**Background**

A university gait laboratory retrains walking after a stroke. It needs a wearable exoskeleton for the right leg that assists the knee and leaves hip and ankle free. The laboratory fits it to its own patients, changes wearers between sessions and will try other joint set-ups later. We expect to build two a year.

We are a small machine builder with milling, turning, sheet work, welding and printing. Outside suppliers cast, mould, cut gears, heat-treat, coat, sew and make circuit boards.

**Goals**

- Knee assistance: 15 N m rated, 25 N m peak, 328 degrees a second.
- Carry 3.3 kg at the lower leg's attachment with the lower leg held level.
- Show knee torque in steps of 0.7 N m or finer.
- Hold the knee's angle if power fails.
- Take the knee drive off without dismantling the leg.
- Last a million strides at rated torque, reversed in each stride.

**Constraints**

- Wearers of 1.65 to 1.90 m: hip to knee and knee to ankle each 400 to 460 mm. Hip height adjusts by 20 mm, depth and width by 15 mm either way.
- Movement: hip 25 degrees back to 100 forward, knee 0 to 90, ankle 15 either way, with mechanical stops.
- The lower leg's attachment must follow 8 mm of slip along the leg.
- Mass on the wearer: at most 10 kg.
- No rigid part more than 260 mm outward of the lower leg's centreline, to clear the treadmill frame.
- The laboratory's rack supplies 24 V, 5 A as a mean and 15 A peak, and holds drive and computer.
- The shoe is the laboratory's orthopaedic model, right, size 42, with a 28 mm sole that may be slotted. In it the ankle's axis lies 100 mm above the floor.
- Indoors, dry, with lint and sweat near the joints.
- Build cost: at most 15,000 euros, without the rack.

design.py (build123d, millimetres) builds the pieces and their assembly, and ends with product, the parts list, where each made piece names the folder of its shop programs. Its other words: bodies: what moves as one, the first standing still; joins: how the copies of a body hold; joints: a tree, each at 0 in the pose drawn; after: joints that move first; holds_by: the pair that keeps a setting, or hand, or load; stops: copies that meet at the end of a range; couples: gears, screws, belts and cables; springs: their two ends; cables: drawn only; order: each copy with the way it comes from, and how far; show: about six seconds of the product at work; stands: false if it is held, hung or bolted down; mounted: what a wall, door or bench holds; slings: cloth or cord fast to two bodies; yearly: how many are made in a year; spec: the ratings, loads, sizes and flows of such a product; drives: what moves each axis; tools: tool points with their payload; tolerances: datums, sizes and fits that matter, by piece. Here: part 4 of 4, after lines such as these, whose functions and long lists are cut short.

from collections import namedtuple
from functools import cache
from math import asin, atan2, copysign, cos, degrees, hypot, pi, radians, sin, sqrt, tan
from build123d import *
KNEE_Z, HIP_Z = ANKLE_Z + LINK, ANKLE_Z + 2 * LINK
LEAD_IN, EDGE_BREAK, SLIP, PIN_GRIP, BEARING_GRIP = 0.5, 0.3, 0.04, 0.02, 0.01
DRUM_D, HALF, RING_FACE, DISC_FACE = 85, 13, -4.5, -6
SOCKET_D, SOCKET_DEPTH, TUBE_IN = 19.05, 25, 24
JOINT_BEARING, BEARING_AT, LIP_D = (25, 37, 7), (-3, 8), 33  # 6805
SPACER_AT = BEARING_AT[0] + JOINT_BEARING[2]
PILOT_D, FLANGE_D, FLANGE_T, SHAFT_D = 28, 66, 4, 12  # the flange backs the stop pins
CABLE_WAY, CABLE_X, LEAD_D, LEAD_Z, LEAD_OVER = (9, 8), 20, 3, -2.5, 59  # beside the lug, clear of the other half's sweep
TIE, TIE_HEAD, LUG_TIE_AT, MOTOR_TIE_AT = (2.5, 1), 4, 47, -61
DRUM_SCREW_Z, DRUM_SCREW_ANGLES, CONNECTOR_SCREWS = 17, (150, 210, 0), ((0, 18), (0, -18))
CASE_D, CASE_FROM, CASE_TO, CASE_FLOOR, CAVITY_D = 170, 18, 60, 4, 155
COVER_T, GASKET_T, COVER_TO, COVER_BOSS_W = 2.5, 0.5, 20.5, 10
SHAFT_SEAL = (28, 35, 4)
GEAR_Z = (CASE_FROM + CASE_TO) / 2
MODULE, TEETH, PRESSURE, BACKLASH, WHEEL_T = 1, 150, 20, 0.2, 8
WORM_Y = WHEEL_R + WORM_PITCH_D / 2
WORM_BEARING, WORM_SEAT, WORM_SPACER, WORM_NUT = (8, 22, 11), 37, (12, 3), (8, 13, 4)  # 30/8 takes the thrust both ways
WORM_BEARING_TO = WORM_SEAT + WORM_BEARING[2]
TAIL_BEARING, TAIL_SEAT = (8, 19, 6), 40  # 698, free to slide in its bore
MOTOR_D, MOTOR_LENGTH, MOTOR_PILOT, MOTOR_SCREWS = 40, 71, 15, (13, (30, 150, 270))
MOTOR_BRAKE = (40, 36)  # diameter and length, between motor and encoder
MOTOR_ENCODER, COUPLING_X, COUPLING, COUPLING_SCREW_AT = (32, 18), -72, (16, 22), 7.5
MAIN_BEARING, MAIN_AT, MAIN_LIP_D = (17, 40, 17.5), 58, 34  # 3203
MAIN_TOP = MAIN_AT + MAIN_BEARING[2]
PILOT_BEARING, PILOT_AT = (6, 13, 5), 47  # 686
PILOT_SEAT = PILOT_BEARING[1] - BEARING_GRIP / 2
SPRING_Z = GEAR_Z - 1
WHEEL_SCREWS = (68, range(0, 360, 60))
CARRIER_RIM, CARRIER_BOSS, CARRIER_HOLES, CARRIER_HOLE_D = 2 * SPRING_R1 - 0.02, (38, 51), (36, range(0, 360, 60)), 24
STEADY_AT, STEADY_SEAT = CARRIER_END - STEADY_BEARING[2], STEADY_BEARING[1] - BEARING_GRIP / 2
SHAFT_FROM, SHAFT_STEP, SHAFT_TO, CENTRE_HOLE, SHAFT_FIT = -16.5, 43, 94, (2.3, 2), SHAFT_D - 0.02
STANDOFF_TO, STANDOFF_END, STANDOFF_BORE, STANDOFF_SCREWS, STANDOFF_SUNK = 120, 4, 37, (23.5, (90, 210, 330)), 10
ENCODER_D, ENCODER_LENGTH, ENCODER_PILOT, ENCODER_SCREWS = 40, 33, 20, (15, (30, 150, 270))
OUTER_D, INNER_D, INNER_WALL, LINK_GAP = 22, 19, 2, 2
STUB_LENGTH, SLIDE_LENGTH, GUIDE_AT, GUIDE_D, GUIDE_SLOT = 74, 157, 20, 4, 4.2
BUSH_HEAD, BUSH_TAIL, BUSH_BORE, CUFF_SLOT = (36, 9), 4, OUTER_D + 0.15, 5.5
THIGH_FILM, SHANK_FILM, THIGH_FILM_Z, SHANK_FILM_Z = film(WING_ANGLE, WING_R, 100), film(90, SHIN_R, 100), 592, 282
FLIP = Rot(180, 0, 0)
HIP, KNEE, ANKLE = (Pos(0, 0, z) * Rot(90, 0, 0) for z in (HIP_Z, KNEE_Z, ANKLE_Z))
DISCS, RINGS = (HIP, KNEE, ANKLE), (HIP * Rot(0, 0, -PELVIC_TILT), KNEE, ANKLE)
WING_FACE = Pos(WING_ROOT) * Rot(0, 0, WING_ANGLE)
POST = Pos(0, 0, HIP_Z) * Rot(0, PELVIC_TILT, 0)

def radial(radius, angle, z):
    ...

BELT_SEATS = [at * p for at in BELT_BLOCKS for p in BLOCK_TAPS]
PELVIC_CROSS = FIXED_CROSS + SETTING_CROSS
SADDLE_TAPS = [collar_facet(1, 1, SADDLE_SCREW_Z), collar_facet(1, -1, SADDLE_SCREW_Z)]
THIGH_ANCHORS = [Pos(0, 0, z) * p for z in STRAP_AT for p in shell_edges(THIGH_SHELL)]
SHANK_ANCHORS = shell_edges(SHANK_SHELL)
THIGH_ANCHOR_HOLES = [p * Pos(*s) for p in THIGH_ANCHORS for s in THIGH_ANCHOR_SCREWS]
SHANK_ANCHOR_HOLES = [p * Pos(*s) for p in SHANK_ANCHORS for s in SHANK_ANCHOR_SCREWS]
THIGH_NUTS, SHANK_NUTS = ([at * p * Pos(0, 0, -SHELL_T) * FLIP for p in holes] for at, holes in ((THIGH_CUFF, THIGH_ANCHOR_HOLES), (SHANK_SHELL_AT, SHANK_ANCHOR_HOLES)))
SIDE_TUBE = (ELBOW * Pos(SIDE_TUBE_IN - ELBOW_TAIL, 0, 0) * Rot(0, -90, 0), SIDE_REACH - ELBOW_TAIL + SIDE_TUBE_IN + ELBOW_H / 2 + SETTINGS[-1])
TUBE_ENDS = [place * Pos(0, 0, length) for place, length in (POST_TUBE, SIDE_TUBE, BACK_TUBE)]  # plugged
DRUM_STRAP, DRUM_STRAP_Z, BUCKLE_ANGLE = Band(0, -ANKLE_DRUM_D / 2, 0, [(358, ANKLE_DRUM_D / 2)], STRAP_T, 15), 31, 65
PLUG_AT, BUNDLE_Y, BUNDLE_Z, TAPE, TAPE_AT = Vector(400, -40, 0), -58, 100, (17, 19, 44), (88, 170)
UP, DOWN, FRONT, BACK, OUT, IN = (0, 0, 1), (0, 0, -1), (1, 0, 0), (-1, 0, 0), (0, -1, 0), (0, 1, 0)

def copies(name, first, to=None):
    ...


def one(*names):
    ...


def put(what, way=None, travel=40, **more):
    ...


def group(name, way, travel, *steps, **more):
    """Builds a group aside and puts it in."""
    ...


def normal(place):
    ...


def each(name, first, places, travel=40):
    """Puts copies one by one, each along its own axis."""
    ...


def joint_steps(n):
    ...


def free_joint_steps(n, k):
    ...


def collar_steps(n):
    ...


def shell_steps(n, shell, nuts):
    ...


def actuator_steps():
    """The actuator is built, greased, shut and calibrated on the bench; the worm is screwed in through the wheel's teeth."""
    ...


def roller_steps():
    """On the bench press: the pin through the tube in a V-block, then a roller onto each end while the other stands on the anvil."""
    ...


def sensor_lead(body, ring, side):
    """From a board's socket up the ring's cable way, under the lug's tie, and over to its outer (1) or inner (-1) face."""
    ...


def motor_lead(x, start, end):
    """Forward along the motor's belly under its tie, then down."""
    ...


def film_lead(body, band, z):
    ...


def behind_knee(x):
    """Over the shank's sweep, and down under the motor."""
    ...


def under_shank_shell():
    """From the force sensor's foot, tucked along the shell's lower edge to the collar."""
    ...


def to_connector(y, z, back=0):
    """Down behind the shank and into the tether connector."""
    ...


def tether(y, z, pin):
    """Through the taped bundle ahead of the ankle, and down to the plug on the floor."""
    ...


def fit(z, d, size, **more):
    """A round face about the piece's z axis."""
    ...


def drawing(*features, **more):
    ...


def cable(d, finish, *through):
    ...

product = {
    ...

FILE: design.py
    # The digital drive, its fused supply with 32 V converter and shunt regulator, the latching stop button and the computer stand off the robot,
    # behind the tether plug.
    # Up to 32 V; 6 A at rated torque, 15 A peak, and the drive's 5 A as a stride's mean: thick black tether, ankle connector, red and black
    #   1.5 mm2 pair, knee motor. The stop button's contactor cuts it and puts 1.5 ohms across the motor, which halts within 10 degrees of the knee.
    # 5 V, 0.05 A: thin black tether, ankle connector, then a light cable to the knee board (SPI) and two pairs to the force sensors (analogue inputs).
    # 24 V, 0.4 A, cut by the same contactor: two wires of the motor encoder's white ribbon, to the brake.
    # 5 V, 0.3 A, straight from the plug: white ribbon to the motor encoder (drive's encoder input), black cable to the output encoder
    #   (counter input), a light cable to each of the hip and ankle boards (SPI).
    "cables": [
        *(cable(2.6, colour, *motor_lead(side * 5, 5 - MOTOR_LENGTH, MOTOR_TIE_AT + TIE[0]),
                ["thigh", (-112, -56 + side * 2, 430), (0.35, -0.1, -1)], *to_connector(-58 + side * 2, 91, 14))
          for side, colour in ((-1, "red plastic"), (1, "black plastic"))),
        cable(1.2, "white plastic", *motor_lead(0, 11 - MOTOR_LENGTH - MOTOR_BRAKE[1] - MOTOR_ENCODER[1], -42),
              ["thigh", (-98, -68, 450), (0.4, 0, -1)], ["shank", (-4, -58, 250), (0.4, 0, -1)], *tether(0, 7.4, 0)),
        cable(4.5, "black rubber", ["thigh", (4, 4 - STANDOFF_TO - ENCODER_LENGTH, KNEE_Z), FRONT], ["thigh", (34, -135, KNEE_Z + 14), (0, 0.7, 0.7)],
              ["thigh", (0, -98, KNEE_Z + 34), (-1, 0.4, 0)], ["thigh", (-58, -76, KNEE_Z - 45), (0, 0.1, -1)],
              ["shank", (-8, -64, 240), (0.4, 0, -1)], *tether(-2, -4.5, -12)),
        cable(LEAD_D, "#dedbcf plastic", *sensor_lead("thigh", KNEE, -1), ["thigh", (10, 23, KNEE_Z + LEAD_OVER), BACK], *behind_knee(-96), *to_connector(-54, 102, 2)),
        cable(2, "black plastic", film_lead("thigh", THIGH_FILM, THIGH_FILM_Z), ["thigh", (10, 32, KNEE_Z + 42), BACK], *behind_knee(-103), *to_connector(-54, 109, -4)),
        cable(2, "black plastic", *under_shank_shell(), ["shank", (-44, -10, 212), (-0.3, -1, -0.8)], *to_connector(-59, 109, -10)[1:]),
        cable(LEAD_D, "#dedbcf plastic", *sensor_lead("hip post", RINGS[0], 1), ["hip post", (46, -24, HIP_Z + 38), (1, 0, -1)],
              ["pelvis", (70, -26, HIP_Z - 20), (0.2, -0.1, -1)], ["pelvis", (150, -75, 675), (0.6, -0.5, -1)], ["pelvis", (360, -180, 585), (1, -0.3, -0.4)],
              ["pelvis", (410, -190, 450), DOWN], ["pelvis", (370, -150, 50), (-0.1, 0.4, -1)], ["pelvis", PLUG_AT + Vector(0, -14.5, 3), FRONT]),
        cable(LEAD_D, "#dedbcf plastic", *sensor_lead("shank", ANKLE, 1), ["shank", (50, -42, 122), (0.7, -0.5, -1)], *tether(3.2, -3.8, 10)),
        cable(6, "black rubber", ["shank", (22, BUNDLE_Y + 3.7, BUNDLE_Z + 2.5), FRONT], *tether(3.7, 2.5, 4.5)),
        cable(7, "black rubber", ["shank", (22, BUNDLE_Y - 3.9, BUNDLE_Z + 2.5), FRONT], *tether(-3.9, 2.5, -5.5)),
    ],
    "order": [
        put([*one("Shoe sole", "Shoe upper"), *copies("Shoe ring", 1, 3)]),
        *group("ankle", OUT, 150, *free_joint_steps(3, 2), put("Stub tube-2", UP), put(copies("Cross screw", 7, 8), FRONT),
               put("Ankle drum-1", OUT), *each("Drum screw", 1, [ANKLE * radial(0, a, 0) for a in DRUM_SCREW_ANGLES]),
               put("Drum strap-1", in_place="wound"), put("Strap buckle-1", normal(ANKLE * radial(0, BUCKLE_ANGLE, 0))),
               put("Tether connector-1", OUT), put(copies("Connector screw", 1, 2), OUT),
               *group("stirrup", DOWN, 60, put("Sole plate-1"), put("Foot bracket-1", UP), put(copies("Sole screw", 1, 2), DOWN)),
               put(copies("Tongue screw", 1, 3), IN), put("Shoe stay-1", UP), put(copies("Stay screw", 1, 2), UP)),
        put(copies("Shoe screw", 1, 2), UP, 120),
        *group("shank tube", UP, 70, *roller_steps(), put("Cuff spring-1", DOWN, 80), put("Spring seat-1", DOWN), put("Band clamp-3", DOWN)),
        put("Seat pin-1", FRONT, 60),
        *group("shank collar", UP, 200, *collar_steps(2), put("Cuff bracket-1", DOWN, 60), *each("Cuff bracket screw", 1, SADDLE_TAPS)),
        put("Cuff stop screw-1", IN),
        *shell_steps(2, "Shank", SHANK_NUTS), *each("Shank anchor", 1, SHANK_ANCHORS), *each("Anchor screw", 5, SHANK_ANCHOR_HOLES),
        put("Shank liner-1", in_place="opened"), put("Liner rim-1", UP), put("Shank strap-1", in_place="threaded"), put("Shank hook tape-1", in_place="threaded"),
        put("Band clamp-4", UP),
        *group("knee", UP, 160, *joint_steps(2), put("Stub tube-1", UP), put("Slide tube-2", DOWN), put(copies("Cross screw", 3, 6), FRONT),
               *group("actuator", OUT, 60, *actuator_steps()), put(copies("Module screw", 1, 4), IN), put("Shaft cap-1", IN), put("Draw screw-1", IN)),
        put("Guide pin-2", FRONT), put("Band clamp-1", UP, 70), put("Outer tube-1", UP, 70), put("Guide pin-3", FRONT),
        *group("thigh cuff", UP, 260, *collar_steps(1), *shell_steps(1, "Thigh", THIGH_NUTS), *each("Thigh anchor", 1, THIGH_ANCHORS), *each("Anchor screw", 1, THIGH_ANCHOR_HOLES),
               put("Thigh wrap-1", IN, 60), put(copies("Thigh strap", 1, 2), in_place="threaded"), put(copies("Thigh hook tape", 1, 2), in_place="threaded")),
        put(copies("Collar pin", 1, 2), FRONT, 70), put("Band clamp-2", UP),
        *group("hip", UP, 160, *free_joint_steps(1, 1),
               put("Hip cap-1", OUT), put("Hip cap screw-1", OUT), put("Slide tube-1", DOWN), put(copies("Cross screw", 1, 2), FRONT),
               put("Post tube-1", normal(POST)), *each("Pelvic screw", 1, PELVIC_CROSS[:2])),
        put("Guide pin-1", FRONT), put("Band clamp-5", normal(POST), 80),
        *group("post", normal(POST), 80, put("Post elbow-1"), put("Post sleeve-1", normal(POST * FLIP)), put(copies("Sleeve screw", 1, 2), OUT)),
        put("Guide pin-4", Plane(POST).x_dir), put("Side tube-1", normal(SIDE_TUBE[0])),
        *(put(name, normal(SIDE_TUBE[0]), 200) for name in one("Stop ring", "Belt block", "Pelvic elbow")), put("Back tube-1", IN), put("Belt block-2", IN, 80),
        *each("Pelvic screw", 3, PELVIC_CROSS[2:]), put("Set screw-1", normal(POST)), *each("Tube plug", 1, TUBE_ENDS),
        *group("belt", (1, 1, 0), 60, put("Belt-1"), put("Belt hook tape-1", (1, 1, 0)), put("Belt flap-1", (1, 1, 0)), put("Belt tail-1", FRONT)),
        *each("Belt spacer", 1, BELT_SEATS), put("Belt plate-1", IN), put("Belt plate-2", FRONT), *each("Belt screw", 1, BELT_SEATS),
        put(one("Front hanger", "Rear hanger"), in_place="tied"), put("Belt strap-1", -Plane(WING_FACE).y_dir),
        put("Tether plug-1", UP), put(copies("Tape wrap", 1, 2), in_place="wound"),
    ],
    "show": [
        {"move": {"hip": -15, "knee": 40, "ankle": -12}, "seconds": 0.8},
        {"move": {"hip": 22, "knee": 65, "ankle": 10}, "seconds": 0.8},
        {"move": {"hip": 28, "knee": 5, "ankle": 4}, "seconds": 0.8},
        {"move": {"hip": 0, "knee": 0, "ankle": 0}, "seconds": 0.9},
        {"move": {"hip": 75, "knee": 90, "ankle": 15, "cuff float": 6}, "seconds": 1.4},
        {"move": {"hip": 0, "knee": 0, "ankle": 0, "cuff float": 0}, "seconds": 1.3},
    ],
    # The worm's bores lie within 0.02 of their place, and the wheel runs true within 0.04: the backlash stays between 0.15 and 0.25.
    # The carrier's two inner seats lie up to 0.03 out of line, which the output shaft's thin end follows with 32 N at most.
    "tolerances": {
        "Joint ring": drawing(fit(SPACER_AT, JOINT_BEARING[1], "H7")),
        "Joint axle": drawing(fit(SPACER_AT, JOINT_BEARING[0] + BEARING_GRIP, "js6"), fit(SPACER_AT, SHAFT_D, "H7", position=0.02)),
        "Wheel carrier": drawing(fit(CASE_TO, MAIN_BEARING[0] + BEARING_GRIP, "js6"), fit(PILOT_AT + 2, PILOT_SEAT, "JS6", position=0.03),
                                 fit(STEADY_AT + 2, STEADY_SEAT, "JS6", position=0.03),
                                 fit(GEAR_Z + WHEEL_T / 2 - 0.3, CARRIER_RIM, "h6", position=0.03), {"at": (0, WHEEL_SCREWS[0], GEAR_Z + WHEEL_T / 2), "place": 0.03},
                                 datums=[(10, 0, MAIN_AT), ((MAIN_BEARING[0] + BEARING_GRIP) / 2, 0, CASE_TO)]),
        "Output shaft": drawing(fit(0, SHAFT_FIT, "js6"), fit(SPRING_Z, SHAFT_FIT, "js6"), fit(PILOT_AT + 2, PILOT_BEARING[0] - 0.01, "js6"),
                                fit(COVER_TO, SHAFT_SEAL[0], "h8")),
        "Torsion spring": drawing(fit(SPRING_Z, SHAFT_D, "H7")),
        "Gear housing": drawing(fit(MAIN_TOP, MAIN_BEARING[1], "H7"), fit(COVER_TO, CAVITY_D, "H7", position=0.04),
                                *({**fit(0, d, "H7", position=0.04), "at": (x, WORM_Y, GEAR_Z)} for x, d in ((WORM_BEARING_TO, WORM_BEARING[1]), (-TAIL_SEAT, TAIL_BEARING[1]))),
                                datums=[((MAIN_BEARING[1] + MAIN_LIP_D) / 4, 0, MAIN_AT), (MAIN_BEARING[1] / 2, 0, MAIN_TOP)]),
        "Gear cover": drawing(fit(HALF + 1, JOINT_BEARING[1] + SLIP, "JS7"), fit(CASE_FROM + 1, CAVITY_D - SLIP, "js7", position=0.04), fit(CASE_FROM + 1, SHAFT_SEAL[1], "H8")),
        **{name: drawing(fit(2 * GUIDE_AT, SOCKET_D, "H7"), fit(2 * GUIDE_AT, OUTER_D, "h7")) for name in ("Outer tube", "Post sleeve")},
        "Collar bush": drawing(fit(0, BUSH_BORE, "H8")),
    },
    "stands": False,
    "mounted": ["Belt-1"],  # the wearer holds it, by belt, cuffs and shoe
    "spec": {"grams": 8000, "volts": 24, "watts": 150, "loads": [{"joint": "knee", "newton_metres": 15}]},
}
